We keep losing orders from people who build filament extruders, small machine axes and robot joints. An ordinary NEMA 17 stepper is too weak and too coarse for them, and they have no room for the next size up. I want a geared stepper motor they can bolt in. It should hold 1.5 N m at the output shaft and turn a load that heavy slowly, survive knocks of 3 N m, and run lightly loaded at 100 rpm. A full step should be 0.4 degrees or finer at the shaft, with no more than 1 degree of play. Belts pull sideways with up to 80 N at the middle of the exposed shaft, and thrust can reach 40 N.

It goes in a 42.3 mm square bay, open on one side for the leads, with 85 mm behind the bracket. The bracket has a central 22 mm hole for a pilot 2 mm high and four clearance holes for M3 on a 28 mm circle. Pulleys have an 8 mm bore and a locking screw, so the shaft must stand 18 to 20 mm from the bracket face, with a flat 14 to 15.5 mm long and 7 mm across. Keep it under 650 g, because some of these ride on moving arms. Customers' drivers regulate 1.68 A a phase from 24 V. It may hold position all day in a 40 °C enclosure, and the case must stay below 85 °C. It's dry indoors, but dusty, and nobody will ever grease it. Four leads, half a metre long; installers do tug on them.

Plan on 50,000 a year at a factory cost of about 20 dollars. We're an ordinary small-motor factory with machining, presswork, winding, moulding and assembly. Around us are the usual foundries, forges, gear cutters, sheet-metal and spring shops, powder-metal firms, platers, heat treaters and catalogue suppliers.

The designer's answer:

## What the shaft has to do

Three numbers bracket the gear ratio. A plain stepper makes 1.8° steps, so 0.4° needs at least 4.5:1. I take 600 rpm as a sensible top speed for the motor, so 100 rpm at the output allows at most 6:1. A motor filling the 42 mm frame, 48 mm long, should hold about 0.44 N m, an estimate still to be tested. At 90% gear efficiency, 1.5 N m then needs 3.8:1. The target is about 5:1.

The knock of 3 N m sizes the teeth, pins and press fits. The side load sizes the output bearings, and all-day holding sizes the copper.

## One stage, on the motor's axis

An offset gear pair is the cheapest reducer, but it has to fit beside the motor's axis. At 5:1 a wheel of diameter d sits 0.6d from that axis. Even set toward a corner of the 42 mm square, the wheel can be 22.7 mm at most. Its one mesh then carries 3000 / 11.35 = 264 N in a knock, where three planets would take about 78 N each from the sun. The output would also sit 14 mm off centre, outside the bracket's pilot hole.

Two planetary stages lose on speed: even at 3:1 each, the output reaches only 67 rpm. A second set of 6 mm planets, a 4 mm carrier and their play would also add 10.4 mm to the 75.5 mm body and pass the 85 mm limit.

One planetary stage remains. An 11-tooth sun drives three 17-tooth planets in a fixed 46-tooth ring, giving 1 + 46/11 = 5.18:1. The sum of sun and ring teeth, 57, divides by three, so the planets are evenly spaced.

## Teeth small enough to leave room for screws

The case is 36 mm across, so the heads of the motor's corner screws stay clear of it. Its own four M3 screws share the 28 mm circle with the bracket's, turned 45°. At module 0.45 the ring's tooth roots reach 10.98 mm from the axis, and the 3.2 mm screw holes begin at 12.4 mm. Module 0.5 would leave a wall of 0.2 mm.

At 3 N m each planet pin carries 3000 / (3 × 6.525) = 153 N if the three share evenly. The pins are 3 mm hardened dowels. With a 3.5 mm lever to firm support they bend at about 200 MPa.

The sun's root diameter is 4.2 mm, so the 5 mm shaft cannot pass inside the teeth. A hub 8.2 mm across is pressed over the shaft, with the teeth ahead of it. A hob would run into that hub, so the sun is metal injection moulded in 16MnCr5, case-hardened and ground in the bore. The planets are moulded in the same steel and their bores honed. The ring is turned from 42CrMo4 tube at 30 HRC and broached straight through.

## Getting 200 steps and enough torque from 42 mm

The rotor has 50 teeth. Eight stator poles carry six teeth each at the same 7.2° pitch. Poles 45° apart are 6.25 pitches apart, so each switching of the phases moves the rotor a quarter pitch, 1.8°.

Torque needs a small air gap: a 23.84 mm rotor in a 24 mm bore leaves 0.08 mm. The stator's round corners are ground true to its bore, and lugs on both end caps centre on them.

One magnet between two long rotor cores would be simpler. But its flux has to cross the sheets, and the far end of a long core would do little. I use two sets, each a 1.5 mm neodymium magnet between two 7 mm cores, filling the 31 mm stack. Stator and cores are stamped from 0.35 mm electrical steel and interlocked in the die.

## Holding all day without cooking

Each pole has 34 turns of two 0.45 mm wires in hand. That gives 1.68 / 0.318 = 5.3 A/mm², and a warm phase has 0.83 ohm. Both phases lose 2 × 1.68² × 0.83 = 4.7 W. The outside is about 0.0124 m²; at 10 W/m²K it rises about 38 K. In a 40 °C box the copper runs hotter: near 85 °C a phase has 0.89 ohm, so the loss is 5.0 W and the rise 41 K. A single 0.45 mm wire would nearly double the loss and the rise, and miss 85 °C in a 40 °C box.

To make room for the copper, the slots have 0.15 mm of epoxy. Moulded nylon insulators carry the coil ends. A half-ring circuit board joins the phases to the leads, and a nylon grommet with ears behind the rear cap's wall takes the tugs.

## An output shaft that takes a belt

Two sealed 8 × 19 × 6 bearings sit 7 mm apart between centres. The belt pulls 10.25 mm ahead of the front one, so 80 N becomes 197 N there and 117 N at the rear. The inner rings are held tight through a 1.0 mm spacer. The outer rings slide up to a 0.9 mm housing lip, leaving 0.1 mm of end play, so nothing clamps the balls.

The planet carrier is the shaft's own head, so there is no joint between them to slip. Turned from 20 mm bar, about three quarters of the metal would become chips. The cost aim decides for cold heading, then turning and grinding.

## Cases and bought parts

The caps and adapter plate are die-cast A380, which also serves the cost aim: the dies form the cavities, bosses and outlines, and only seats, registers, flat faces and holes are cut. The front housing is turned from 6061 bar, since nearly every face is a seat or register. These four pieces hold about 24 cm³. In steel they would add some 120 g and break the mass limit.

Bearings, screws, dowels, circlip, shim, spacer, wave washer and dust film are catalogue parts. The washer presses the rotor forward with 20 N, so the front bearing seats in its cap.

## Order of assembly

1. Peg the insulators on the stack, wind both phases, fit the board and grommet, then thread the leads through and solder them.
2. Press the cores on the motor shaft in a fixture that sets the half-tooth offset, gluing a loose-fitting magnet into each pair. Press on the bearings, then magnetise the rotor.
3. Guide the rotor into the stator, fit the front cap, then the rear cap with the wave washer in it, and tighten the tie screws.
4. Press on the sun with an anvil behind the shaft, then stick the film over the rear cap's hole. Screw on the adapter and lay in the thrust washer.
5. Build the housing, output shaft, bearings, ring and greased planets as one head.
6. Turn the shaft until the planets take the sun, then tighten four screws crosswise to 0.8 N m with thread lock.

## Check against the brief

- **Holding 1.5 N m and slow turning:** 0.44 × 5.18 × 0.9 = 2.05 N m; to be tested.
- **Knocks of 3 N m:** taken as a 7 mm round, the shaft at its flat sees 16 × 3000 / (π × 7³) = 45 MPa. The sun's loosest press fit holds about 1.3 N m against 0.58. Tooth flanks are estimated near 1,000 MPa; to be tested. Beyond about 0.44 × 5.18 = 2.3 N m the motor can skip steps, and the position is then lost; whether that counts as surviving has to be asked of the buyer.
- **100 rpm:** to be tested. Inductance is estimated at 4.2 mH, so full current at that speed takes about 19 V before back-EMF. Torque will fall there, the price of the many turns and the small air gap.
- **Full step:** met, 0.35° against 0.4°.
- **Play:** tooth and pin clearances give 0.082 / 6.525 rad = 0.72° as drawn; to be tested on moulded gears.
- **Side load and thrust:** met by calculation. The front bearing's 197 N governs even with 40 N of thrust (0.6 × 197 + 0.5 × 40 = 138 N), against a static rating around 900 N. For wear, a dynamic rating near 2,200 N gives (2200 / 197)³ = 1,390 million turns, 26 years at 100 rpm.
- **Bay:** length met, 75.5 of 85 mm. The width isn't shown: 42 mm to ISO 2768-m can come out at 42.3 mm, the whole bay, before paint. The flats of the caps and stack need a closer limit. The grommet stands 0.6 mm out on the open side.
- **Bracket and pulley:** met. Pilot 21.99 × 2 mm, M3 threads on 28 mm, shaft 7.98 mm standing out 18.5 mm (18 to 20), flat 14.5 mm long (14 to 15.5) and 7 mm across.
- **Mass:** met, 560 of 650 g.
- **Case below 85 °C:** about 81 °C estimated with every face in open air. But the bay closes three sides, so what its walls are made of and can carry off has to be asked, and the motor tested in it.
- **Driver:** met at 1.68 A. The 2.8 V rating is a ceiling for the frame; a fixed 2.8 V would push 3.4 A through this winding, so the current must be regulated.
- **Dust and grease for life:** to be tested. The output bearings have rubber seals. The motor's rear bearing has only shields, and the 10 mm hole behind it would let dust settle on them, so a 16 mm adhesive film closes the hole.
- **Leads:** four, 500 mm long; the grip against tugs is to be tested.
- **Cost:** not costed; quotes at 50,000 a year have to be added up against the 20 dollars. Casting, heading, moulded gears and a single stage serve it.

Still open: a load can turn the shaft when the current is off. A joint or axis that could then fall on someone needs its own brake that grips without current. That brake belongs on the customer's machine: the bay has 9.5 mm left behind the motor, and a brake's coil would need two leads more than the four asked for. The buyer has yet to say whether such machines have one. The data sheet must warn: "This motor has no brake. With the current off, the load can turn the shaft. Where it could fall on someone, fit a brake that grips without current." Bracket screws may enter the housing by 7 mm at most before they meet the ring. The motor half should not be opened, because its magnets draw chips into the gap.

design.py (build123d, millimetres) builds the pieces and their assembly, and ends with product, the parts list, where each made piece names the folder of its shop programs. Its other words: bodies: what moves as one, the first standing still; joins: how the copies of a body hold; joints: a tree, each at 0 in the pose drawn; flexible: thin and springy; couples: gears, screws, belts and cables; order: each copy with the way it comes from, and how far; show: about six seconds of the product at work; stands: false if it is held, hung or bolted down; mounted: what a wall, door or bench holds; planet: wheels on a carrier; in_place: wound, tied or threaded where it sits; yearly: how many are made in a year; spec: the ratings, loads, sizes and flows of such a product; harnesses: wires and cables with their ends, holds and runs, cut to length; fills: oil, gas, sand, potting or vacuum in a vessel, not drawn; tolerances: datums, sizes and fits that matter, by piece.

FILE: design.py
"""NEMA 17 hybrid stepper motor, 200 steps a turn, with a 5.18:1 planetary gearbox.

Pieces are built about z, the motor's axis. Stations along it count from the motor's flange toward the output.
"""
import math

from build123d import *


# Fasteners and bought parts
M3, M3_CLEAR, M3_CSK, HEAD_BORE = 3, 3.4, 3.4, 6
ADAPTER_SCREW, GEARBOX_SCREW, TIE_SCREW = 5, 22, 40  # lengths
MOTOR_BORE, MOTOR_OD, MOTOR_W = 5, 16, 5  # bearing 625
OUT_BORE, OUT_OD, OUT_W = 8, 19, 6  # bearing 698-2RS, clearance C3 for its tight inner ring
SEAL_ID, SEAL_OD = 11, 16.8
CLIP_T, GROOVE_D, GROOVE_W = 0.8, 7.6, 0.9  # circlip DIN 471 8 x 0.8
SHIM_D, SHIM_T, SPACER_T = 11, 0.3, 1  # the shim is picked at assembly to fill the room under the circlip
WAVE_H, WAVE_FREE, WAVE_T = 0.9, 1.5, 0.2  # wave washer: working height, free height, strip
PIN_D, PIN_L = 3, 10  # dowel ISO 8734
FILM_D, FILM_T = 16, 0.2  # keeps dust out of the rear cap's hole

# Fits, on the diameter
PRESS, SEAT, JOURNAL, SLIP, RUN = 0.01, 0.01, 0.005, 0.02, 0.02  # JOURNAL: the oversize of a ground seat
REGISTER = 0.01  # off each spigot that centres the gears
LEAD_IN = 0.3  # chamfer at seats and registers

# End caps; the flange is NEMA 17
FRAME, CORNER, EDGE = 42, 4, 0.4
BOLT_SQUARE, PILOT_D, PILOT_H = 31, 22, 2
CAP_H, LUG_H = 8.5, 2  # the corner lugs centre a cap on the stator
LUG_FROM = 14.3  # a lug ends in a land, not a feather edge
DRAFT, CORE_DRAFT, CAST_R, STOCK = 1, 3, 0.8, 0.4  # die casting; STOCK is turned off the seats
FLOOR, CAVITY, CAVITY_CORNER, CAVITY_R = 1.5, 39, 11.55, 2
BOSS_D, BOSS_H, CAP_HOLE = 20, 7.5, 10  # CAP_HOLE clears the bearing's inner ring
TIE_SINK, TIE_BOSS_D, TIE_BOSS_H = 3.1, 8.4, 4.2

# Stator and rotor
STACK_L, STATOR_D, SHEET = 31, 50, 0.35
SEAMS, SEAM_PITCH, SEAM, SEAM_SLOPE = 21, 4 * SHEET, 0.05, 10  # the rolled edges of the sheets; the stack is one solid with every fourth seam
POLES, POLE_TEETH, ROTOR_TEETH = 8, 6, 50
BORE_D, AIR_GAP = 24, 0.08
YOKE, NECK, SHOE_BACK, MOUTH = 18.9, 3.5, 13.2, 1.25  # YOKE and SHOE_BACK from the axis
GAP_W, GAP_DEPTH = 0.88, 0.5  # between the fine teeth
MAGNET_D, MAGNET_BORE, MAGNET_L, HUB_D = 20.5, 7.3, 1.5, 7  # grade N42SH
ROTOR_SETS = 2  # each a magnet between two cores; the flux reaches all the sheets of a short core
ROTOR_D, SET_L = BORE_D - 2 * AIR_GAP, STACK_L / ROTOR_SETS
CORE_L, HALF_TOOTH = (SET_L - MAGNET_L) / 2, 180 / ROTOR_TEETH

# Winding: a phase is two wires in hand round four poles, 5.3 A/mm2, with its leads 0.71 ohm cold and 0.83 warm; the motor holds 0.44 N m
TURNS, STRANDS, WIRE_D, AMPS, PHASE_OHMS = 34, 2, 0.45, 1.68, 0.83
RATED_OHMS = 1.65  # the most that a phase of this frame may have; the ratings count on it
PAIR_D = STRANDS * WIRE_D
SLOT_COAT, LANE, COIL_BUILD = 0.15, 1.1, 3.1  # epoxy on a slot's walls, the needle's way between two coils, height of the coil ends
PLATE_T, RIM_T, RIM_H, RIM_DRAFT, LIP_FROM, PEG_L, COIL_PLAY = 0.7, 0.65, 3.9, 0.5, 12.3, 2.5, 0.05  # insulator
COIL_FROM, COIL_TO = LIP_FROM + RIM_T + COIL_PLAY, YOKE - 0.45  # the turns stay clear of the yoke
RIM_TO = COIL_TO + RIM_T
POST_D, POST_AT, POST_H, POST_HOLE = 1.5, 18, 6.3, 1.7  # guide the wire from pole to pole and peg the board
TAIL_AT, TAIL_HOLE, LEAD_HOLE = (16.4, 4.3), 1.1, 0.8  # where a phase's end leaves its pole, and the board's holes
BOARD_EDGE, BOARD_FROM, BOARD_HOLE, BOARD_T = RIM_TO - 0.3, 2, 21.4, 0.8
LEAD_D, LEAD_SQUEEZE, LEAD_PITCH, PAD_ANGLE, PAD_AT = 1.4, 0.2, 1.45, 10, 12.2  # the leads lie on the board and end in its holes
LEAD_AT = RIM_H + BOARD_T + LEAD_D / 2
GROMMET_W, GROMMET_L, GROMMET_WALL, GROMMET_PROUD = 8, 6.8, 0.8, 0.6
GROMMET_FLOOR = 0.8  # shuts the window; its slot grips the leads
GROMMET_FOOT, GROMMET_PLAY, GROMMET_EAR, EAR_L, EAR_T = RIM_TO + 0.05, 0.3, 1.4, 3, 0.6

# Gears
MODULE, PRESSURE_ANGLE, THINNING, RING_THINNING = 0.45, 20, 0.04, 0.01  # thinned teeth and RUN give 0.72 degrees of backlash
SUN_Z, PLANET_Z, RING_Z, PLANETS = 11, 17, 46, 3
SUN_SHIFT, PLANET_SHIFT = 0.41, 0.15  # the ring has the planets' shift
SUN_TIP, PLANET_TIP, RING_TIP, RING_ROOT = 6.1, 8.65, 20.2, 21.95
SUN_L, SUN_HUB_D, SUN_HUB_L, SUN_SEAT_L, SUN_VENT = 12.6, 8.2, 6, 4.5, 1.5
PLANET_L, PLANET_PLAY, RING_TEETH_TO = 6, 0.2, 7.5
CARRIER_D, CARRIER_T, SHOULDER_D, SHOULDER_H = 19.6, 4, 9.8, 0.3  # the output shaft's flange
ORBIT = MODULE * (RING_Z - PLANET_Z) / 2
RATIO = 1 + RING_Z / SUN_Z

# Gearbox case; the output flange has a pilot 22 x 2 and four M3 on a circle of 28
ADAPTER_W, ADAPTER_CORNER, ADAPTER_T, ADAPTER_SINK, ADAPTER_DRAFT = 41, 3.4, 4.5, 3.5, 2
GEARBOX_D, RING_L, RING_GAP, HOUSING_L, BOLT_CIRCLE = 36, 15.7, 0.1, 7, 28
POCKET_W, POCKET_DEPTH, BREAK = 5.8, 4, 0.2
REAR_SPIGOT_D, REAR_SPIGOT_H, FRONT_SPIGOT_D, FRONT_SPIGOT_H = 33, 1.4, 22.5, 4
RING_HOLE, END_PLAY = 3.2, 0.1  # the lip is narrower than the spacer, so the balls are never clamped
LIP_D, OUT_SEAT_L = 17, OUT_W + END_PLAY / 2  # the output bearings' outer rings slide up to the lip
WASHER_D, WASHER_HOLE, WASHER_T, WASHER_SEAT, WASHER_SINK = 23.2, 9, 0.3, 23.4, 0.6

# Output shaft: 8 mm, 0.01 to 0.04 under, with one flat
SHAFT_D, SHAFT_OUT, FLAT_L, FLAT_ACROSS, FLAT_ANGLE = 7.98, 18.5, 14.5, 7, -33

# Stations along the axis
STATOR_AT = -CAP_H - STACK_L
SETS_AT = [STATOR_AT + i * SET_L for i in range(ROTOR_SETS)]
REAR_AT = STATOR_AT - CAP_H
FRONT_BEARING_AT = -FLOOR - MOTOR_W
REAR_BEARING_AT = REAR_AT + FLOOR + WAVE_H
SUN_AT = 0.5 - FLOOR
WASHER_AT = ADAPTER_T + REAR_SPIGOT_H - WASHER_SINK
PLANET_AT = WASHER_AT + WASHER_T + PLANET_PLAY
RING_AT = ADAPTER_T + RING_GAP
HOUSING_AT = RING_AT + RING_L
FACE_AT = HOUSING_AT + HOUSING_L
NOSE_AT = FACE_AT + PILOT_H
INNER_BEARING_AT = NOSE_AT - 2 * OUT_W - SPACER_T
CARRIER_AT = INNER_BEARING_AT - SHOULDER_H - CARRIER_T
CLIP_AT = NOSE_AT + SHIM_T

MOTOR_SHAFT_L = SUN_AT + SUN_SEAT_L - REAR_BEARING_AT
HUB_TO = FRONT_BEARING_AT - REAR_BEARING_AT
OUTPUT_SHAFT_L = FACE_AT + SHAFT_OUT - CARRIER_AT
GROOVE_AT = CLIP_AT - CARRIER_AT - (GROOVE_W - CLIP_T) / 2

UP = (Align.CENTER, Align.CENTER, Align.MIN)
DOWN = (Align.CENTER, Align.CENTER, Align.MAX)
CORNER_BOLTS = [(x * BOLT_SQUARE / 2, y * BOLT_SQUARE / 2) for x, y in ((1, 1), (-1, 1), (-1, -1), (1, -1))]


def polar(radius, degrees):
    return radius * math.cos(math.radians(degrees)), radius * math.sin(math.radians(degrees))


CASE_BOLTS = [polar(BOLT_CIRCLE / 2, 90 * i) for i in range(4)]
MOUNT_BOLTS = [polar(BOLT_CIRCLE / 2, 45 + 90 * i) for i in range(4)]
PLANET_ANGLES = [FLAT_ANGLE + 360 / PLANETS * i for i in range(PLANETS)]
PINS = [polar(ORBIT, 360 / PLANETS * i) for i in range(PLANETS)]
POSTS = [polar(POST_AT, 360 / POLES * (i + 0.5)) for i in range(POLES)]
LEAD_PADS = [polar(PAD_AT, 90 + (i - 1.5) * PAD_ANGLE) for i in range(4)]


def turned(*profile):
    """A solid of revolution about z, from the (diameter, z) corners of its section."""
    with BuildPart() as solid:
        with BuildSketch(Plane.XZ):
            with BuildLine():
                Polyline([(d / 2, z) for d, z in profile], close=True)
            make_face()
        revolve(axis=Axis.Z)
    return solid.part


def tube(inside, outside, length):
    return turned((inside, 0), (outside, 0), (outside, length), (inside, length))


def socket(d, floor, mouth):
    """The room of a bore from its floor to its chamfered mouth."""
    lead = math.copysign(LEAD_IN, mouth - floor)
    return turned((0, floor), (d, floor), (d, mouth - lead), (d + 2 * LEAD_IN, mouth), (0, mouth))


def spigot(d, root, end):
    """A round step from its root to its chamfered end."""
    lead = math.copysign(LEAD_IN, end - root)
    return turned((0, root), (d, root), (d, end - lead), (d - 2 * LEAD_IN, end), (0, end))


def cut_square(side, corner, radius=0):
    with BuildSketch() as outline:
        Rectangle(side, side)
        chamfer(outline.vertices(), corner)
        if radius:
            fillet(outline.vertices(), radius)
    return outline.sketch


def gear_outline(teeth, tip_d, root_d=None, shift=0, thinning=THINNING):
    """Involute teeth, the first on +x. With root_d they are the gaps of a ring, rounded at both ends."""
    pressure = math.radians(PRESSURE_ANGLE)
    base = MODULE * teeth / 2 * math.cos(pressure)
    root = root_d / 2 if root_d else MODULE * (teeth / 2 - 1.25 + shift)
    start = max(base, root)

    def flank(radius):
        roll = math.acos(min(1, base / radius))
        half = (math.pi / 2 + 2 * shift * math.tan(pressure) - thinning / MODULE) / teeth
        return polar(radius, math.degrees(half + math.tan(pressure) - pressure - math.tan(roll) + roll))

    with BuildSketch() as tooth:
        with BuildLine():
            side = [flank(start + (tip_d / 2 - start) * (i / 5) ** 1.5) for i in range(6)]
            Spline(side)
            Line((0, 0), side[0])
            mirror(about=Plane.XZ)
            ThreePointArc(side[-1], (tip_d / 2, 0), (side[-1][0], -side[-1][1]))
        make_face()
    with BuildSketch() as gear:
        Circle(root)
        with PolarLocations(0, teeth):
            add(tooth.sketch)
        ends = (root, tip_d / 2) if root_d else (root,)
        fillet([v for v in gear.vertices() for end in ends if abs(math.hypot(v.X, v.Y) - end) < 0.001], 0.25 * MODULE)
    return gear.sketch


# Motor

def cap_cavity():
    # room for the coil ends
    with BuildPart() as room:
        with BuildSketch(Plane.XY.offset(CAP_H)) as mouth:
            add(cut_square(CAVITY, CAVITY_CORNER, CAVITY_R))
        extrude(amount=STOCK)
        extrude(mouth.sketch, amount=FLOOR - CAP_H, taper=CORE_DRAFT)
    return room.part


def lead_notch():
    """Takes the grommet and its ears; its flanks have the core's draft."""
    with BuildPart() as notch:
        with BuildSketch(Plane.XY.offset(FLOOR)):
            with Locations((0, FRAME / 2)):
                Rectangle(GROMMET_W + GROMMET_PLAY, 6)
            with Locations((0, GROMMET_FOOT + EAR_T - 0.05)):
                Rectangle(GROMMET_W + 2 * GROMMET_EAR + GROMMET_PLAY, 2, align=(Align.CENTER, Align.MAX))
        extrude(amount=CAP_H + STOCK - FLOOR, taper=-CORE_DRAFT)
    return notch.part


def cap_casting(face_stock=0):
    """What both caps share as cast: the outer face is at z = 0, the stator's side at CAP_H."""
    outline = cut_square(FRAME, CORNER)
    with BuildPart() as cap:
        with BuildSketch(Plane.XY.offset(CAP_H)):
            add(outline)
        extrude(amount=-CAP_H - face_stock, taper=DRAFT)
        chamfer(cap.faces().sort_by(Axis.Z)[0].edges(), EDGE + face_stock)
        with BuildSketch(Plane.XY.offset(CAP_H)):  # corner lugs
            add(outline)
            Circle(STATOR_D / 2 - STOCK, mode=Mode.SUBTRACT)
            with PolarLocations(0, 2, angular_range=180):
                Rectangle(2 * LUG_FROM, 2 * FRAME, mode=Mode.SUBTRACT)
        extrude(amount=LUG_H)
        with BuildSketch(Plane.XY.offset(CAP_H)):  # stock on the stator's seat
            add(outline)
            Circle(STATOR_D / 2 - STOCK, mode=Mode.INTERSECT)
        extrude(amount=STOCK)
        add(cap_cavity(), mode=Mode.SUBTRACT)
        with BuildSketch(Plane.XY.offset(FLOOR)):  # bearing boss
            Circle(BOSS_D / 2)
        extrude(amount=BOSS_H - FLOOR, taper=CORE_DRAFT)
        fillet(cap.faces().filter_by(Plane.XY).filter_by_position(Axis.Z, FLOOR - 0.01, FLOOR + 0.01).edges(), CAST_R)
        with BuildSketch(Plane.XY.offset(BOSS_H)):
            Circle(MOTOR_OD / 2 - STOCK / 2)
        extrude(amount=FLOOR + STOCK - BOSS_H, taper=CORE_DRAFT, mode=Mode.SUBTRACT)
        fillet(cap.edges(Select.LAST).sort_by(Axis.Z)[0], CAST_R)
    return cap.part


def cap_seats():
    # what one chucking cuts from a cap: stator register, bearing seat and shaft hole
    with BuildPart() as cut:
        add(socket(STATOR_D + SLIP, CAP_H, CAP_H + LUG_H))
        add(socket(MOTOR_OD + SEAT, FLOOR, BOSS_H))
        Cylinder(CAP_HOLE / 2, 2 * CAP_H)
    return cut.part


def front_cap_casting():
    with BuildPart() as cap:
        add(cap_casting(STOCK))
        Cylinder(PILOT_D / 2 + STOCK, PILOT_H, align=DOWN)
    return cap.part


def make_front_cap():
    with BuildPart() as cap:
        add(front_cap_casting())
        split(bisect_by=Plane.XY, keep=Keep.TOP)
        add(spigot(PILOT_D - REGISTER, 0, -PILOT_H))  # NEMA 17 pilot
        add(cap_seats(), mode=Mode.SUBTRACT)
        with Locations(CORNER_BOLTS):  # tapped through for the adapter's and the tie screws
            Hole(M3 / 2)
    return cap.part


def rear_cap_casting():
    with BuildPart() as cap:
        add(cap_casting())
        with BuildSketch(Plane.XY.offset(FLOOR)):  # bosses over the screw heads
            with Locations(CORNER_BOLTS):
                Circle(TIE_BOSS_D / 2)
        extrude(amount=TIE_BOSS_H - FLOOR, taper=CORE_DRAFT)
        with BuildSketch():  # cored pockets for the heads
            with Locations(CORNER_BOLTS):
                Circle(HEAD_BORE / 2 + 0.15)
        extrude(amount=TIE_SINK, taper=CORE_DRAFT, mode=Mode.SUBTRACT)
        add(lead_notch(), mode=Mode.SUBTRACT)
    return cap.part


def make_rear_cap():
    with BuildPart() as cap:
        add(rear_cap_casting())
        add(cap_seats(), mode=Mode.SUBTRACT)
        with Locations(CORNER_BOLTS):
            Hole(M3_CLEAR / 2)
    return cap.part


def octagon(reach, radius=0):
    """Its flats lie square to the poles."""
    return cut_square(2 * reach, reach * (1 - math.tan(math.pi / POLES)), radius)


def slots(inset=0, back=YOKE):
    """The eight winding slots, their walls at the poles moved in by inset."""
    with BuildSketch() as room:
        add(octagon(back))
        RegularPolygon(SHOE_BACK + inset, POLES, major_radius=False, mode=Mode.SUBTRACT)
        with PolarLocations(0, POLES // 2, angular_range=180):
            Rectangle(FRAME, NECK + 2 * inset, mode=Mode.SUBTRACT)
    return room.sketch


def mouths():
    """The openings that the winding needle passes."""
    with BuildSketch() as gaps:
        with PolarLocations(SHOE_BACK, POLES, 180 / POLES):
            Rectangle(3 * MOUTH, MOUTH)
    return gaps.sketch


def stator_outline(inset=0, stock=0):
    with BuildSketch() as outline:
        Rectangle(FRAME - 2 * inset, FRAME - 2 * inset)
        Circle(STATOR_D / 2 - inset + stock, mode=Mode.INTERSECT)
    return outline.sketch


def stator_stack(stock=0, corner_stock=0):
    """The sheets as the die outlines them, with stock in the bore and on the round corners."""
    pitch = 360 / ROTOR_TEETH
    with BuildPart() as stack:
        with BuildSketch():
            add(stator_outline(stock=corner_stock))
            Circle(BORE_D / 2 - stock, mode=Mode.SUBTRACT)
            add([slots(), mouths()], mode=Mode.SUBTRACT)
            for pole in range(POLES):  # fine teeth at the rotor's pitch
                with PolarLocations(BORE_D / 2, POLE_TEETH - 1, 360 / POLES * pole - pitch * (POLE_TEETH - 2) / 2, pitch * (POLE_TEETH - 1)):
                    Rectangle(2 * GAP_DEPTH, GAP_W, mode=Mode.SUBTRACT)
            with Locations(CORNER_BOLTS):
                Circle(M3_CLEAR / 2, mode=Mode.SUBTRACT)
        extrude(amount=STACK_L)
    return stack.part


def make_stator():
    with BuildPart() as seam:
        extrude(stator_outline(-1), amount=SHEET)
        extrude(stator_outline(SEAM), amount=SHEET, taper=-SEAM_SLOPE, mode=Mode.SUBTRACT)
        mirror(about=Plane.XY)
    with BuildPart() as stator:
        add(stator_stack())
        with Locations([(0, 0, STACK_L / 2 + (i - SEAMS // 2) * SEAM_PITCH) for i in range(SEAMS)]):
            add(seam.part, mode=Mode.SUBTRACT)
    return stator.part


def make_insulator():
    # carries the coil ends; z = 0 lies on the stack
    with BuildSketch() as ribs:  # from each post to the rim, between two coils
        with PolarLocations(POST_AT, POLES, 180 / POLES):
            Rectangle(FRAME / 2 - POST_AT, LANE - 2 * COIL_PLAY, align=(Align.MIN, Align.CENTER))
        add(octagon(YOKE - SLOT_COAT), mode=Mode.INTERSECT)
    with BuildPart() as insulator:
        with BuildSketch():  # end plate
            add(octagon(RIM_TO, CAVITY_R))
            Circle(LIP_FROM, mode=Mode.SUBTRACT)
            add([slots(SLOT_COAT, COIL_TO), mouths()], mode=Mode.SUBTRACT)
            add(ribs.sketch)
            with Locations(POSTS):
                Circle(POST_D / 2)
        extrude(amount=PLATE_T)
        extrude(ribs.sketch, amount=-PEG_L, taper=RIM_DRAFT)  # pegs in the slots' corners set it on the stack
        with BuildSketch(Plane.XY.offset(PLATE_T)):  # rim and lips that keep the turns on
            add(octagon(RIM_TO, CAVITY_R))
            add(octagon(COIL_TO), mode=Mode.SUBTRACT)
            Circle(LIP_FROM + RIM_T)
            Circle(LIP_FROM, mode=Mode.SUBTRACT)
            add(mouths(), mode=Mode.SUBTRACT)
        with BuildSketch(Plane.XY.offset(PLATE_T)):
            add(ribs.sketch)
        extrude(amount=RIM_H - PLATE_T, taper=RIM_DRAFT)
        with BuildSketch(Plane.XY.offset(PLATE_T)):
            with Locations(POSTS):
                Circle(POST_D / 2)
        extrude(amount=POST_H - PLATE_T, taper=RIM_DRAFT)
    return insulator.part


def phase_ends(turn=0):
    """Where a phase's wire starts and ends: on two of its poles, at the sides that face each other."""
    aside = math.degrees(math.atan2(TAIL_AT[1], TAIL_AT[0]))
    return [polar(math.hypot(*TAIL_AT), turn + angle) for angle in (aside, 90 - aside)]


def make_coil():
    # one phase: the room that its turns fill on four poles; z = 0 lies on the stack's rear face
    eye_l, width = STACK_L + 2 * PLATE_T, 2 * COIL_TO * math.tan(math.pi / POLES) - LANE
    middle = Plane.XY.offset(-STACK_L / 2)
    with BuildPart() as turns:
        with BuildSketch(Plane.YZ):
            with Locations((0, -STACK_L / 2)):
                RectangleRounded(width, eye_l + 2 * COIL_BUILD, COIL_BUILD)
        extrude(amount=COIL_TO)
        with BuildSketch(middle):  # the coated pole with its end plates
            Circle(FRAME / 2)
            add(slots(SLOT_COAT, COIL_TO), mode=Mode.SUBTRACT)
        extrude(amount=eye_l / 2, both=True, mode=Mode.SUBTRACT)
        with BuildSketch(middle):  # between the needle's lanes, clear of lip and posts
            Polygon((LANE / 2 / math.sin(math.pi / POLES), 0), (COIL_TO, -width / 2), (COIL_TO, width / 2), align=None)
            Circle(COIL_FROM, mode=Mode.SUBTRACT)
            with Locations(POSTS):
                Circle(POST_D / 2 + COIL_PLAY, mode=Mode.SUBTRACT)
        extrude(amount=eye_l, both=True, mode=Mode.INTERSECT)
    with BuildPart() as crossover:  # at the front end, behind two posts; it climbs to clear the other phase's
        behind, buried = POST_AT + POST_D / 2 + PAIR_D, PLATE_T + COIL_BUILD - WIRE_D
        way = [(TAIL_AT[0], 0, buried), (behind, 180 / POLES, RIM_H + WIRE_D + 0.1), (behind, 90 - 180 / POLES, POST_H - WIRE_D), (TAIL_AT[0] - 1, 90, buried)]
        with BuildLine() as path:
            FilletPolyline([(*polar(radius, angle), -STACK_L - height) for radius, angle, height in way], radius=POST_D / 2 + WIRE_D)
        with BuildSketch(Plane(path.wire() @ 0, z_dir=path.wire() % 0)):
            Circle(PAIR_D / 2)
        sweep(path=path.wire())
    with BuildPart() as coil:
        with PolarLocations(0, POLES // 2):
            add(turns.part)
        with PolarLocations(0, POLES // 2 - 1, 90, 270):
            add(crossover.part)
        with Locations(phase_ends()):
            Cylinder(PAIR_D / 2, RIM_H + BOARD_T + 0.5, align=UP)
    return coil.part


def board_outline():
    with BuildSketch() as outline:
        add(octagon(BOARD_EDGE))
        split(bisect_by=Plane.ZX.offset(BOARD_FROM))
        Circle(BOARD_HOLE / 2, mode=Mode.SUBTRACT)
        with Locations(CORNER_BOLTS):  # clears the rear cap's bosses
            Circle(TIE_BOSS_D / 2 + 0.4, mode=Mode.SUBTRACT)
        with Locations(POSTS):
            Circle(POST_HOLE / 2, mode=Mode.SUBTRACT)
    return outline.sketch


def make_board():
    # sits on four posts and joins the ends of the two phases to the leads
    with BuildPart() as board:
        extrude(board_outline(), amount=BOARD_T)
        with Locations(*phase_ends(), *phase_ends(360 / POLES)):
            Hole(TAIL_HOLE / 2)
        with Locations(LEAD_PADS):
            Hole(LEAD_HOLE / 2)
    return board.part


def make_grommet():
    with BuildPart() as grommet:
        with BuildSketch():
            RectangleRounded(GROMMET_W, GROMMET_L, EDGE)
        extrude(amount=FRAME / 2 + GROMMET_PROUD - GROMMET_FOOT)
        with BuildSketch():  # ears behind the cap's wall take a pull on the leads
            RectangleRounded(GROMMET_W + 2 * GROMMET_EAR, EAR_L, EDGE)
        extrude(amount=EAR_T)
        with BuildSketch(Plane.XY.offset(GROMMET_FLOOR)):
            RectangleRounded(GROMMET_W - 2 * GROMMET_WALL, GROMMET_L - 2 * GROMMET_WALL, EDGE)
        with BuildSketch():  # squeezes the row of leads
            with Locations((0, LEAD_AT - GROMMET_L / 2)):
                SlotOverall(len(LEAD_PADS) * LEAD_PITCH, LEAD_D - LEAD_SQUEEZE)
        extrude(amount=FRAME, mode=Mode.SUBTRACT)
    return grommet.part


def make_rotor_core(stock=0):
    with BuildPart() as core:
        with BuildSketch():
            Circle(ROTOR_D / 2 + stock)
            Circle((HUB_D - PRESS) / 2, mode=Mode.SUBTRACT)  # the plain bar centres it, the knurl's crests grip it
            with PolarLocations(ROTOR_D / 2, ROTOR_TEETH):
                Rectangle(2 * GAP_DEPTH, GAP_W, mode=Mode.SUBTRACT)
        extrude(amount=CORE_L)
    return core.part


def make_magnet():
    # magnetised along z, like poles of the two magnets facing each other
    return tube(MAGNET_BORE, MAGNET_D, MAGNET_L)


def make_motor_shaft():
    # knurled under the cores; one ground journal takes the front bearing and the sun
    with BuildPart() as shaft:
        middle = (MOTOR_W + HUB_TO) / 2
        for end, shoulder in ((0, MOTOR_W), (MOTOR_SHAFT_L, HUB_TO)):
            add(spigot(MOTOR_BORE + JOURNAL, middle, end))
            add(spigot(HUB_D, middle, shoulder))
    return shaft.part


# Gearbox

def adapter_slab(stock=0):
    with BuildPart() as slab:
        with BuildSketch(Plane.XY.offset(-stock)):
            add(cut_square(ADAPTER_W + 2 * stock * math.tan(math.radians(ADAPTER_DRAFT)), ADAPTER_CORNER, 2))
        extrude(amount=ADAPTER_T + 2 * stock, taper=ADAPTER_DRAFT)
        chamfer(slab.faces().sort_by(Axis.Z)[-1].edges(), EDGE + stock)
    return slab.part


def make_adapter():
    top = ADAPTER_T + REAR_SPIGOT_H
    with BuildPart() as adapter:
        add(adapter_slab())
        add(spigot(REAR_SPIGOT_D - REGISTER, ADAPTER_T, top))  # centres the ring
        with Locations((0, 0, top)):  # takes the NEMA 17 pilot and the thrust washer; bored in the spigot's chucking
            CounterBoreHole(PILOT_D / 2, WASHER_SEAT / 2, WASHER_SINK)
        add(socket(PILOT_D, PILOT_H, 0), mode=Mode.SUBTRACT)
        with Locations([(x, y, ADAPTER_T) for x, y in CORNER_BOLTS]):
            CounterBoreHole(M3_CLEAR / 2, HEAD_BORE / 2, ADAPTER_SINK)
            CounterSinkHole(M3_CLEAR / 2, HEAD_BORE / 2 + BREAK, counter_sink_angle=90)
        with Locations(CASE_BOLTS):  # tapped
            Hole(M3 / 2)
    return adapter.part


def ring_teeth():
    # the outline of the ring's opening
    return gear_outline(RING_Z, RING_ROOT, RING_TIP, PLANET_SHIFT, -RING_THINNING)


def make_ring_gear():
    with BuildPart() as ring:
        Cylinder(GEARBOX_D / 2, RING_L, align=UP)
        chamfer(ring.edges().filter_by(GeomType.CIRCLE), BREAK)
        add(socket(REAR_SPIGOT_D, REAR_SPIGOT_H - RING_GAP, 0), mode=Mode.SUBTRACT)  # registers
        add(socket(FRONT_SPIGOT_D, RING_TEETH_TO, RING_L), mode=Mode.SUBTRACT)
        extrude(ring_teeth(), amount=RING_L, mode=Mode.SUBTRACT)
        with Locations(CASE_BOLTS):
            Hole(RING_HOLE / 2)
    return ring.part


def make_thrust_washer():
    # keeps the planets off the adapter
    return tube(WASHER_HOLE, WASHER_D, WASHER_T)


def make_sun(stock=0):
    # its hub is pressed over the motor shaft, down to the bore's floor
    with BuildPart() as sun:
        with BuildSketch():
            Circle(SUN_HUB_D / 2)
        extrude(amount=SUN_HUB_L, taper=DRAFT)
        extrude(gear_outline(SUN_Z, SUN_TIP, shift=SUN_SHIFT), amount=SUN_L)
        add(socket(MOTOR_BORE - PRESS - 2 * stock, SUN_SEAT_L, 0), mode=Mode.SUBTRACT)
        Hole(SUN_VENT / 2)
    return sun.part


def make_planet(stock=0):
    with BuildPart() as planet:
        extrude(gear_outline(PLANET_Z, PLANET_TIP, shift=PLANET_SHIFT), amount=PLANET_L)
        for mouth in (0, PLANET_L):
            add(socket(PIN_D + RUN - 2 * stock, PLANET_L / 2, mouth), mode=Mode.SUBTRACT)
    return planet.part


def make_output_shaft():
    with BuildPart() as shaft:
        add(spigot(CARRIER_D, CARRIER_T, 0))  # the planet carrier is its head
        with Locations(PINS):
            add(socket(PIN_D - PRESS, CARRIER_T, 0), mode=Mode.SUBTRACT)
        Cylinder(SHOULDER_D / 2, CARRIER_T + SHOULDER_H, align=UP)  # meets the inner ring only
        Cylinder((OUT_BORE + JOURNAL) / 2, GROOVE_AT, align=UP)  # seat of both bearings
        add(spigot(GROOVE_D, GROOVE_AT, GROOVE_AT + 2 * GROOVE_W))
        add(spigot(SHAFT_D, GROOVE_AT + GROOVE_W, OUTPUT_SHAFT_L))
        with Locations((FLAT_ACROSS - SHAFT_D / 2, 0, OUTPUT_SHAFT_L)):
            Box(SHAFT_D, SHAFT_D, FLAT_L, align=(Align.MIN, Align.CENTER, Align.MAX), mode=Mode.SUBTRACT)
    return shaft.part


def make_front_housing():
    """z = 0 seats on the ring."""
    nose = HOUSING_L + PILOT_H
    with BuildPart() as housing:
        Cylinder(GEARBOX_D / 2, HOUSING_L, align=UP)
        chamfer(housing.edges().filter_by(GeomType.CIRCLE), BREAK)
        add(spigot(PILOT_D - SEAT, HOUSING_L, nose))
        add(spigot(FRONT_SPIGOT_D - REGISTER, 0, -FRONT_SPIGOT_H))
        Hole(LIP_D / 2)  # the lip between the bearings
        add(socket(OUT_OD, nose - OUT_SEAT_L, nose), mode=Mode.SUBTRACT)
        add(socket(OUT_OD, OUT_SEAT_L - FRONT_SPIGOT_H, -FRONT_SPIGOT_H), mode=Mode.SUBTRACT)
        with BuildSketch(Plane.XY.offset(HOUSING_L)):  # pockets for the screw heads
            with PolarLocations(BOLT_CIRCLE / 2 + POCKET_W / 2, 4):
                SlotCenterToCenter(POCKET_W, POCKET_W)
        extrude(amount=-POCKET_DEPTH, mode=Mode.SUBTRACT)
        with Locations(CASE_BOLTS):
            Hole(M3_CLEAR / 2)
        with Locations([(x, y, HOUSING_L) for x, y in MOUNT_BOLTS]):  # tapped M3 for the user's bracket
            CounterSinkHole(M3 / 2, M3_CSK / 2, counter_sink_angle=90)
    return housing.part


# Bought parts

def make_socket_screw(length):
    """ISO 4762 M3."""
    with BuildPart() as screw:
        add([spigot(M3, 0, -length), spigot(5.5, 0, 3)])
        with BuildSketch(Plane.XY.offset(3)):
            RegularPolygon(1.25, 6, major_radius=False, rotation=30)
        extrude(amount=-1.65, mode=Mode.SUBTRACT)
    return screw.part


def make_motor_bearing():
    # inner ring with its raceway, and outer ring with shields and the room of the balls
    shields = Pos(0, 0, 0.3) * tube(8.6, 13, MOTOR_W - 0.6)
    raceway, balls = (Pos(0, 0, MOTOR_W / 2) * Torus(5.1, radius) for radius in (1.43, 1.4))
    return tube(MOTOR_BORE, 8.5, MOTOR_W) - raceway, tube(12.5, MOTOR_OD, MOTOR_W) + shields + balls


def make_output_bearing():
    # inner ring, outer ring, and as one solid the two rubber seals with the balls and cage between them
    outer = tube(SEAL_OD, OUT_OD, OUT_W)
    outer = fillet(outer.edges().filter_by(GeomType.CIRCLE).group_by(SortBy.RADIUS)[-1], 0.3)
    seals = turned((SEAL_ID + 0.1, 0.3), (SEAL_OD, 0.3), (SEAL_OD, OUT_W - 0.3), (SEAL_ID + 0.1, OUT_W - 0.3))
    return tube(OUT_BORE, SEAL_ID, OUT_W), outer, seals


def make_wave_washer():
    # three waves; it stands 0.2 into the bearing that it presses
    wave = (WAVE_H + 0.2 - WAVE_T) / 2
    rims = [Edge.make_spline([(*polar(d / 2, a), wave + wave * math.cos(math.radians(3 * a))) for a in range(0, 360, 10)], periodic=True) for d in (12.8, 15.6)]
    with BuildPart() as washer:
        extrude(Face.make_surface_from_curves(*rims), amount=WAVE_T, dir=(0, 0, 1))
    return washer.part


def make_circlip():
    """DIN 471, sprung into its groove; the gap is at -x."""
    inner, lug, lug_w, gap = GROOVE_D / 2, 3.2, 2.4, 1.8
    with BuildPart() as clip:
        with BuildSketch() as flat:
            with Locations((0.3, 0)):
                Circle(inner + 1.2)
            with Locations((-0.6 * inner, 0)):
                Rectangle(inner + lug, gap + 2 * lug_w, align=(Align.MAX, Align.CENTER))
            Circle(inner + lug, mode=Mode.INTERSECT)
            Circle(inner, mode=Mode.SUBTRACT)
            Rectangle(2 * inner + lug, gap, align=(Align.MAX, Align.CENTER), mode=Mode.SUBTRACT)
            fillet(flat.vertices(), 0.2)
            with Locations((-5.4, 0)), GridLocations(0, gap + lug_w, 1, 2):  # for the pliers
                Circle(0.6, mode=Mode.SUBTRACT)
        extrude(amount=CLIP_T)
    return clip.part


def make_pin():
    with BuildPart() as pin:
        Cylinder((PIN_D + JOURNAL) / 2, PIN_L, align=UP)  # the middle of m6
        chamfer(pin.edges().filter_by(GeomType.CIRCLE), 0.2)
    return pin.part


def at(station, turn=0, place=(0, 0), back=False):
    """A place on the axis, which lies along -y at half the frame's height; back turns a piece to face the rear."""
    return Location((0, 0, FRAME / 2), (90, 0, 0)) * Pos(*place, station) * Rot(0, 0, turn) * Rot(0, 180 * back, 0)

if __name__ == "__main__":
    insulator, coil, core, magnet, planet, pin = make_insulator(), make_coil(), make_rotor_core(), make_magnet(), make_planet(), make_pin()
    tie_screw, adapter_screw, gearbox_screw = map(make_socket_screw, (TIE_SCREW, ADAPTER_SCREW, GEARBOX_SCREW))
    motor_inner, motor_outer = make_motor_bearing()
    output_inner, output_outer, output_seals = make_output_bearing()
    shim = tube(OUT_BORE + 0.06, SHIM_D, SHIM_T)
    film = turned((0, -FILM_T), (FILM_D, -FILM_T), (FILM_D, 0), (0, 0))
    spacer = tube(OUT_BORE + 0.06, SHIM_D, SPACER_T)  # keeps the shaft's pressing force off the balls
    motor_bearings, output_bearings = [at(FRONT_BEARING_AT), at(REAR_BEARING_AT)], [at(NOSE_AT - OUT_W), at(INNER_BEARING_AT)]
    assembly = Compound(children=[
        at(STATOR_AT) * make_stator(),  # Stator-1
        at(0, back=True) * make_front_cap(),  # Front cap-1
        at(REAR_AT) * make_rear_cap(),  # Rear cap-1
        *[at(REAR_AT + TIE_SINK, place=p, back=True) * tie_screw for p in CORNER_BOLTS],  # Tie screw
        at(-CAP_H) * insulator,  # Insulator-1
        at(STATOR_AT, back=True) * insulator,  # Insulator-2
        *[at(STATOR_AT, turn, back=True) * coil for turn in (0, -360 / POLES)],  # Coil
        at(STATOR_AT - RIM_H, back=True) * make_board(),  # Junction board-1
        at(STATOR_AT - GROMMET_L / 2, place=(0, GROMMET_FOOT)) * Rot(-90, 0, 0) * make_grommet(),  # Grommet-1
        at(REAR_BEARING_AT) * make_motor_shaft(),  # Motor shaft-1
        *[at(z + side * (CORE_L + MAGNET_L), (i + side) % 2 * HALF_TOOTH) * core for i, z in enumerate(SETS_AT) for side in (0, 1)],  # Rotor core
        *[at(z + CORE_L) * magnet for z in SETS_AT],  # Magnet
        *[place * motor_inner for place in motor_bearings],  # Motor bearing inner
        *[place * motor_outer for place in motor_bearings],  # Motor bearing outer
        at(REAR_AT + FLOOR) * make_wave_washer(),  # Wave washer-1
        at(REAR_AT) * film,  # Dust film-1
        at(SUN_AT, FLAT_ANGLE * RATIO) * make_sun(),  # Sun gear-1
        at(0) * make_adapter(),  # Adapter plate-1
        *[at(ADAPTER_T - ADAPTER_SINK, place=p) * adapter_screw for p in CORNER_BOLTS],  # Adapter screw
        at(WASHER_AT) * make_thrust_washer(),  # Thrust washer-1
        at(RING_AT) * make_ring_gear(),  # Ring gear-1
        *[at(PLANET_AT, a * (1 - RING_Z / PLANET_Z), polar(ORBIT, a)) * planet for a in PLANET_ANGLES],  # Planet gear
        *[at(CARRIER_AT + CARRIER_T - PIN_L, place=polar(ORBIT, a)) * pin for a in PLANET_ANGLES],  # Planet pin
        at(CARRIER_AT, FLAT_ANGLE) * make_output_shaft(),  # Output shaft-1
        at(HOUSING_AT) * make_front_housing(),  # Front housing-1
        *[place * output_inner for place in output_bearings],  # Output bearing inner
        *[place * output_outer for place in output_bearings],  # Output bearing outer
        *[place * output_seals for place in output_bearings],  # Output bearing seals
        at(NOSE_AT) * shim,  # Shim-1
        at(INNER_BEARING_AT + OUT_W) * spacer,  # Spacer-1
        at(CLIP_AT, FLAT_ANGLE) * make_circlip(),  # Circlip-1
        *[at(FACE_AT - POCKET_DEPTH, place=p) * gearbox_screw for p in CASE_BOLTS],  # Gearbox screw
    ])


def copies(name, count):
    return [f"{name}-{i + 1}" for i in range(count)]


def made(folder, material, finish):
    return {"folder": folder, "material": material, "finish": finish}


def point(station, x=0, y=0):
    """The product's coordinates of a place at a station."""
    return [x, -station, FRAME / 2 + y]


def put(names, way, travel):
    return {"put": names.split(", ") if isinstance(names, str) else names, "from": way, "travel": travel}


def fit(d, z, size="JS7", place=(0, 0), **more):
    """The band of a seat or register along a piece's axis."""
    return {"at": [*place, z], "d": d, "size": size, **more}


def level(x, z, band):
    """The band of a face square to the axis."""
    return {"at": [x, 0, z], "place": band}


def land(d, turn, z, size, **more):
    """The band of a diameter that is there only in places, one of them at turn."""
    return {"at": [*polar(d / 2, turn), z], "size": size, **more}


def drawing(datums, *features, turn=0):
    """datums: the (radius, z) of the face on which a piece seats, and of the diameter that centres it."""
    return {"general": "ISO 2768-mK", "datums": [[*polar(radius, turn), z] for radius, z in datums], "features": features}


TRUE = 0.02  # position zone of what centres the gears; the sun has 0.1 of radial room
GAP_TRUE = 0.01  # position zone of the ground diameters that keep the air gap even
FRONT, REAR, ABOVE = [0, -1, 0], [0, 1, 0], [0, 0, 1]
CORES, MAGNETS = copies("Rotor core", 2 * ROTOR_SETS), copies("Magnet", ROTOR_SETS)

# Leads: pad, net, free length and way from the grommet on. Only the first 50 mm or so of their 500 are laid
LEADS = {
    "black": ("J1", "A+", 44.5, [(-1, 46.5, 45.5), (3, 53, 49.5), (5.5, 57, 52.5), (8.5, 62, 60), (11.5, 66.5, 63), (15.5, 73.5, 66)]),
    "green": ("J2", "A-", 54, [(0.5, 44.5, 47), (4.5, 50.5, 51), (12, 63, 58.5), (16, 71, 61), (20, 77, 62.5), (24, 83, 63)]),
    "red": ("J3", "B+", 47.5, [(2, 45.5, 45.5), (7, 54, 50), (9.5, 57.5, 52.5), (13, 63.5, 59.5), (16.5, 68.5, 63), (21.5, 76.5, 66)]),
    "blue": ("J4", "B-", 50, [(3, 44, 45), (6.5, 50, 49), (11.5, 57.5, 54), (17, 65.5, 61.5), (20.5, 71.5, 64.5), (24, 78, 66)]),
}


def lead(place, colour, pad, net, length, way):
    grip = point(STATOR_AT - LEAD_AT, (place - 1.5) * LEAD_PITCH, GROMMET_FOOT + GROMMET_FLOOR / 2)
    return {"name": f"{colour.capitalize()} lead", "after": "Grommet-1",
            "ends": {"pad": {"board": "Junction board-1", "ref": pad, "out": ABOVE},
                     "free": {"by": "open", "at": list(way[-1]), "out": [-0.5, -0.8, -0.25]}},
            "holds": {"grip": {"by": "Grommet-1", "at": grip, "along": ABOVE}},
            "runs": [["pad", 5.9, "grip", length, *map(list, way[:-1]), "free"]],
            "wires": [[net, "pad.1", "free.1", f"AWG24 {colour}", AMPS]]}


product = {
    "name": "NEMA 17 planetary geared stepper motor",
    "yearly": 50000,
    "pieces": {
        "Stator": made("stator", "electrical steel M270-35A", "#3a383c paint"),
        "Front cap": made("front_cap", "aluminium A380", "#232125 paint"),
        "Rear cap": made("rear_cap", "aluminium A380", "#232125 paint"),
        "Insulator": made("insulator", "PA6", "white plastic"),
        "Coil": made("coil", "copper winding", "copper"),
        "Junction board": made("junction_board", "FR4", "green plastic"),
        "Grommet": made("grommet", "PA6", "#c9d2e0 plastic"),
        "Motor shaft": made("motor_shaft", "stainless steel 303", "stainless steel"),
        "Rotor core": made("rotor_core", "electrical steel M270-35A", "steel"),
        "Magnet": made("magnet", "magnet NdFeB", "nickel"),
        "Sun gear": made("sun_gear", "case-hardening steel 16MnCr5", "steel"),
        "Adapter plate": made("adapter_plate", "aluminium A380", "aluminium"),
        "Thrust washer": made("thrust_washer", "spring steel", "steel"),
        "Ring gear": made("ring_gear", "alloy steel 42CrMo4", "#c4b99c nickel"),
        "Planet gear": made("planet_gear", "case-hardening steel 16MnCr5", "steel"),
        "Output shaft": made("output_shaft", "alloy steel 42CrMo4", "blackened steel"),
        "Front housing": made("front_housing", "aluminium 6061-T6", "aluminium"),
        "Tie screw": {"bought": f"ISO4762 M3x{TIE_SCREW}", "finish": "zinc steel"},
        "Adapter screw": {"bought": f"ISO4762 M3x{ADAPTER_SCREW}", "finish": "stainless steel"},
        "Gearbox screw": {"bought": f"ISO4762 M3x{GEARBOX_SCREW}", "finish": "blackened steel"},
        "Motor bearing inner": {"bought": "BEARING 625"},
        "Motor bearing outer": {"bought": "BEARING 625"},
        "Output bearing inner": {"bought": "sealed ball bearing 698-2RS C3, 8 x 19 x 6", "material": "bearing steel", "finish": "steel", "grams": 2},
        "Output bearing outer": {"bought": "sealed ball bearing 698-2RS C3, 8 x 19 x 6", "material": "bearing steel", "finish": "steel", "grams": 3},
        "Output bearing seals": {"bought": "sealed ball bearing 698-2RS C3, 8 x 19 x 6", "material": "bearing steel", "finish": "black rubber", "grams": 2},  # NBR seals with the steel balls and cage
        "Wave washer": {"bought": f"wave spring washer for bearing 625, 15.6 x 12.8 x {WAVE_T}, free height {WAVE_FREE}, 20 N at {WAVE_H}", "material": "spring steel", "finish": "bright steel", "grams": 0.1, "flexible": True},
        "Dust film": {"bought": f"self-adhesive polyester disc {FILM_D} x {FILM_T}", "material": "polyester film", "finish": "black plastic", "grams": 0.06},
        "Planet pin": {"bought": "hardened dowel pin 3 m6 x 10, steel, ISO 8734", "material": "hardened steel, 60 HRC", "finish": "ground steel", "grams": 0.55},
        "Shim": {"bought": "shim ring 8 x 11 x 0.3, steel", "material": "steel strip, cold rolled", "finish": "blackened steel", "grams": 0.1},
        "Spacer": {"bought": f"shim ring 8 x 11 x {SPACER_T}, steel", "material": "steel strip, cold rolled", "finish": "steel", "grams": 0.35},
        "Circlip": {"bought": "shaft circlip DIN 471 8 x 0.8, groove 7.6 x 0.9", "material": "spring steel", "finish": "blackened spring steel", "grams": 0.24, "flexible": True},
    },
    "bodies": {
        "frame": ["Stator-1"],
        "rotor": ["Motor shaft-1", "Sun gear-1", *MAGNETS, *CORES, *copies("Motor bearing inner", 2)],
        "output": ["Output shaft-1", "Spacer-1", "Shim-1", "Circlip-1", *copies("Planet pin", PLANETS), *copies("Output bearing inner", 2)],
        **{f"planet {i + 1}": [name] for i, name in enumerate(copies("Planet gear", PLANETS))},
    },
    "joins": [  # all twelve screws are tightened to 0.8 N m and also have thread lock
        *[[name, "Motor shaft-1", "press"] for name in ["Sun gear-1", *CORES, *copies("Motor bearing inner", 2)]],
        *[[MAGNETS[i // 2], name, "glue"] for i, name in enumerate(CORES)],
        *[[name, end, "glue"] for name in ["Stator-1", *copies("Coil", 2)] for end in copies("Insulator", 2)],  # impregnating varnish
        ["Junction board-1", "Insulator-2", "glue"],
        ["Dust film-1", "Rear cap-1", "glue"],
        *[[name, "Junction board-1", "solder"] for name in copies("Coil", 2)],
        *[[name, "Output shaft-1", "press"] for name in copies("Planet pin", PLANETS)],
        *[[name, "Output shaft-1", "press"] for name in copies("Output bearing inner", 2)],
    ],
    "joints": [
        {"name": "motor", "type": "hinge", "on": "frame", "moves": "rotor", "at": point(STATOR_AT + STACK_L / 2), "axis": FRONT},
        {"name": "output", "type": "hinge", "on": "frame", "moves": "output", "at": point(HOUSING_AT), "axis": FRONT},
        *[{"name": f"planet {i + 1}", "type": "hinge", "on": "output", "moves": f"planet {i + 1}",
           "at": point(PLANET_AT + PLANET_L / 2, *polar(ORBIT, a)), "axis": FRONT} for i, a in enumerate(PLANET_ANGLES)],
    ],
    "couples": [
        {"follows": "output", "drive": "motor", "ratio": 1 / RATIO, "between": ["Planet gear-1", "Sun gear-1"], "planet": True},
        *[{"follows": f"planet {i + 1}", "drive": "output", "ratio": -RING_Z / PLANET_Z, "between": [name, "Ring gear-1"], "planet": True}
          for i, name in enumerate(copies("Planet gear", PLANETS))],
    ],
    "order": [
        {"put": ["Stator-1"]},
        put("Insulator-1", FRONT, 25),
        put("Insulator-2", REAR, 25),
        *[{"put": [name], "in_place": "wound"} for name in copies("Coil", 2)],
        put("Junction board-1", REAR, 10),
        put("Grommet-1", ABOVE, 10),
        {"group": "rotor", "steps": [
            {"put": ["Motor shaft-1"]},
            put("Rotor core-2", REAR, 30),
            put("Rotor core-3", FRONT, 35),  # a fixture sets the inner cores' teeth in line, and the outer cores half a tooth from them
            put("Magnet-1", REAR, 20),
            put("Rotor core-1", REAR, 20),
            put("Magnet-2", FRONT, 25),
            put("Rotor core-4", FRONT, 25),
            put("Motor bearing inner-1, Motor bearing outer-1", FRONT, 15),
            put("Motor bearing inner-2, Motor bearing outer-2", REAR, 10)]},
        put("@rotor", FRONT, 50),  # magnetised just before, in two opposed coils; a guide holds it off the bore
        put("Front cap-1", FRONT, 20),
        {"group": "rear", "steps": [{"put": ["Rear cap-1"]}, put("Wave washer-1", FRONT, 15)]},  # grease keeps the washer in its seat
        put("@rear", REAR, 15),
        put(copies("Tie screw", 4), REAR, 45),
        put("Sun gear-1", FRONT, 10),  # an anvil backs the shaft through the rear cap
        put("Dust film-1", REAR, 10),
        put("Adapter plate-1", FRONT, 15),
        put(copies("Adapter screw", 4), FRONT, 12),
        put("Thrust washer-1", FRONT, 10),
        {"group": "carrier", "steps": [
            {"put": ["Output shaft-1"]},
            put(copies("Planet pin", PLANETS), REAR, 8),  # pressed down to the plate on which the flange lies
            put("Output bearing inner-2, Output bearing outer-2, Output bearing seals-2", FRONT, 35),
            put("Spacer-1", FRONT, 30)]},
        {"group": "head", "steps": [
            {"put": ["Front housing-1"]},
            put("@carrier", REAR, 35),
            put("Output bearing inner-1, Output bearing outer-1, Output bearing seals-1", FRONT, 28),  # pressed by its inner ring
            put("Shim-1", FRONT, 22),
            put("Circlip-1", FRONT, 22),
            put("Ring gear-1", REAR, 20),
            put(copies("Planet gear", PLANETS), REAR, 10)]},  # greased, onto their pins and into the ring's teeth, in view
        put("@head", FRONT, 20),  # the shaft is turned until the planets take the sun
        put(copies("Gearbox screw", 4), FRONT, 30),  # crosswise
    ],
    "harnesses": [lead(i, colour, *rest) for i, (colour, rest) in enumerate(LEADS.items())],
    "show": [
        {"move": {"motor": 360 * RATIO}, "seconds": 4, "steady": True},
        {"move": {"motor": 180 * RATIO}, "seconds": 2},
    ],
    "fills": [{"in": "Ring gear-1", "of": "grease", "litres": 0.0005}],
    "tolerances": {
        **{cap: drawing([(CAVITY / 2 + 0.7, CAP_H), (MOTOR_OD / 2, FLOOR + MOTOR_W / 2)],
                        fit(MOTOR_OD + SEAT, FLOOR + MOTOR_W / 2), level(MOTOR_OD / 2 - 1, FLOOR, 0.05), *pilot,
                        {"at": [*polar((STATOR_D + SLIP) / 2, 45), CAP_H + LUG_H / 2], "size": "JS7", "position": TRUE})
           for cap, pilot in (("Front cap", [fit(PILOT_D - REGISTER, -PILOT_H / 2, "js6", position=TRUE)]), ("Rear cap", []))},
        "Stator": drawing([(FRAME / 2 - 1, 0), (BORE_D / 2, STACK_L / 2)], level(FRAME / 2 - 1, STACK_L, 0.2), land(BORE_D, HALF_TOOTH, STACK_L / 2, "JS6"),
                          *[land(STATOR_D, 45, z, "js6", position=GAP_TRUE) for z in (LUG_H / 2, STACK_L - LUG_H / 2)], turn=HALF_TOOTH),
        "Rotor core": drawing([(HUB_D, 0), ((HUB_D - PRESS) / 2, CORE_L / 2)], land(ROTOR_D, HALF_TOOTH, CORE_L / 2, "js6", position=GAP_TRUE)),
        "Motor shaft": drawing([(MOTOR_BORE / 2 + 0.4, MOTOR_W), (MOTOR_BORE / 2, HUB_TO + MOTOR_W)], level(MOTOR_BORE / 2 + 0.4, HUB_TO, 0.05),
                               *[fit(MOTOR_BORE + JOURNAL, z, "h5") for z in (MOTOR_W / 2, HUB_TO + MOTOR_W)]),
        "Sun gear": drawing([(SUN_VENT, SUN_SEAT_L), (SUN_TIP / 2, SUN_L - 1)], fit(MOTOR_BORE - PRESS, SUN_SEAT_L / 2, "JS6", position=TRUE)),
        "Planet gear": drawing([(PIN_D - 0.5, 0), (PLANET_TIP / 2, PLANET_L / 2)], fit(PIN_D + RUN, PLANET_L / 2, "JS6", position=TRUE),
                               level(PIN_D - 0.5, PLANET_L, 0.05)),
        "Adapter plate": drawing([(GEARBOX_D / 2, 0), (PILOT_D / 2, PILOT_H / 2)], fit(PILOT_D, PILOT_H / 2, "H6"),
                                 fit(REAR_SPIGOT_D - REGISTER, ADAPTER_T + REAR_SPIGOT_H / 2, "js6", position=TRUE)),
        "Ring gear": drawing([(REAR_SPIGOT_D / 2 - 0.4, REAR_SPIGOT_H - RING_GAP), (REAR_SPIGOT_D / 2, REAR_SPIGOT_H / 2)],
                             fit(REAR_SPIGOT_D, REAR_SPIGOT_H / 2, "H6"), fit(FRONT_SPIGOT_D, RING_L - FRONT_SPIGOT_H / 2, "H6", position=TRUE),
                             level(GEARBOX_D / 2 - 1, RING_L, 0.05)),
        "Front housing": drawing([(GEARBOX_D / 2 - 1, 0), (FRONT_SPIGOT_D / 2, -FRONT_SPIGOT_H / 2)],
                                 fit(PILOT_D - SEAT, HOUSING_L + PILOT_H / 2, [-0.005, 0.01]), fit(FRONT_SPIGOT_D - REGISTER, -FRONT_SPIGOT_H / 2, "js6"),
                                 *[fit(OUT_OD, z, "H6", position=TRUE) for z in (0, HOUSING_L)],
                                 *[level(LIP_D / 2 + 0.5, z, 0.025) for z in (OUT_SEAT_L - FRONT_SPIGOT_H, HOUSING_L + PILOT_H - OUT_SEAT_L)]),
        "Output shaft": drawing([(SHOULDER_D / 2 - 0.3, CARRIER_T + SHOULDER_H), (OUT_BORE / 2, GROOVE_AT - OUT_W)],
                                fit(OUT_BORE + JOURNAL, GROOVE_AT - OUT_W, "h6"), fit(SHAFT_D, OUTPUT_SHAFT_L - FLAT_L / 2, [-0.02, 0.01]),
                                *[fit(PIN_D - PRESS, CARRIER_T / 2, place=pin, position=TRUE) for pin in PINS]),
    },
    "stands": False,
    "mounted": ["Front housing-1"],
    "spec": {
        "size": [FRAME, FACE_AT + SHAFT_OUT - REAR_AT + FILM_T, None],
        "grams": 560,
        "volts": round(AMPS * RATED_OHMS, 1),  # the most across a phase at rest; the driver chops it from 12 to 24 V
        "watts": round(2 * AMPS**2 * RATED_OHMS, 1),  # the rated loss; at rest this winding loses 4.7, warm
        "mates": [["Front housing-1", f"PCD {BOLT_CIRCLE}"], ["Front housing-1", "M3"], ["Output shaft-1", "shaft 8 with a flat"]],
        "work": [{"drive": "motor", "by": "motor", "out": "output", "travel": 360 / RATIO, "newtons": 2000, "rated": 440}],
        "loads": [
            {"joint": "output", "newton_metres": 4},
            {"on": "Output shaft-1", "newtons": 100, "way": [0, 0, -1], "at": point(FACE_AT + SHAFT_OUT / 2)},
            {"on": "Output shaft-1", "newtons": 50, "way": REAR, "at": point(FACE_AT + SHAFT_OUT)},
        ],
    },
}
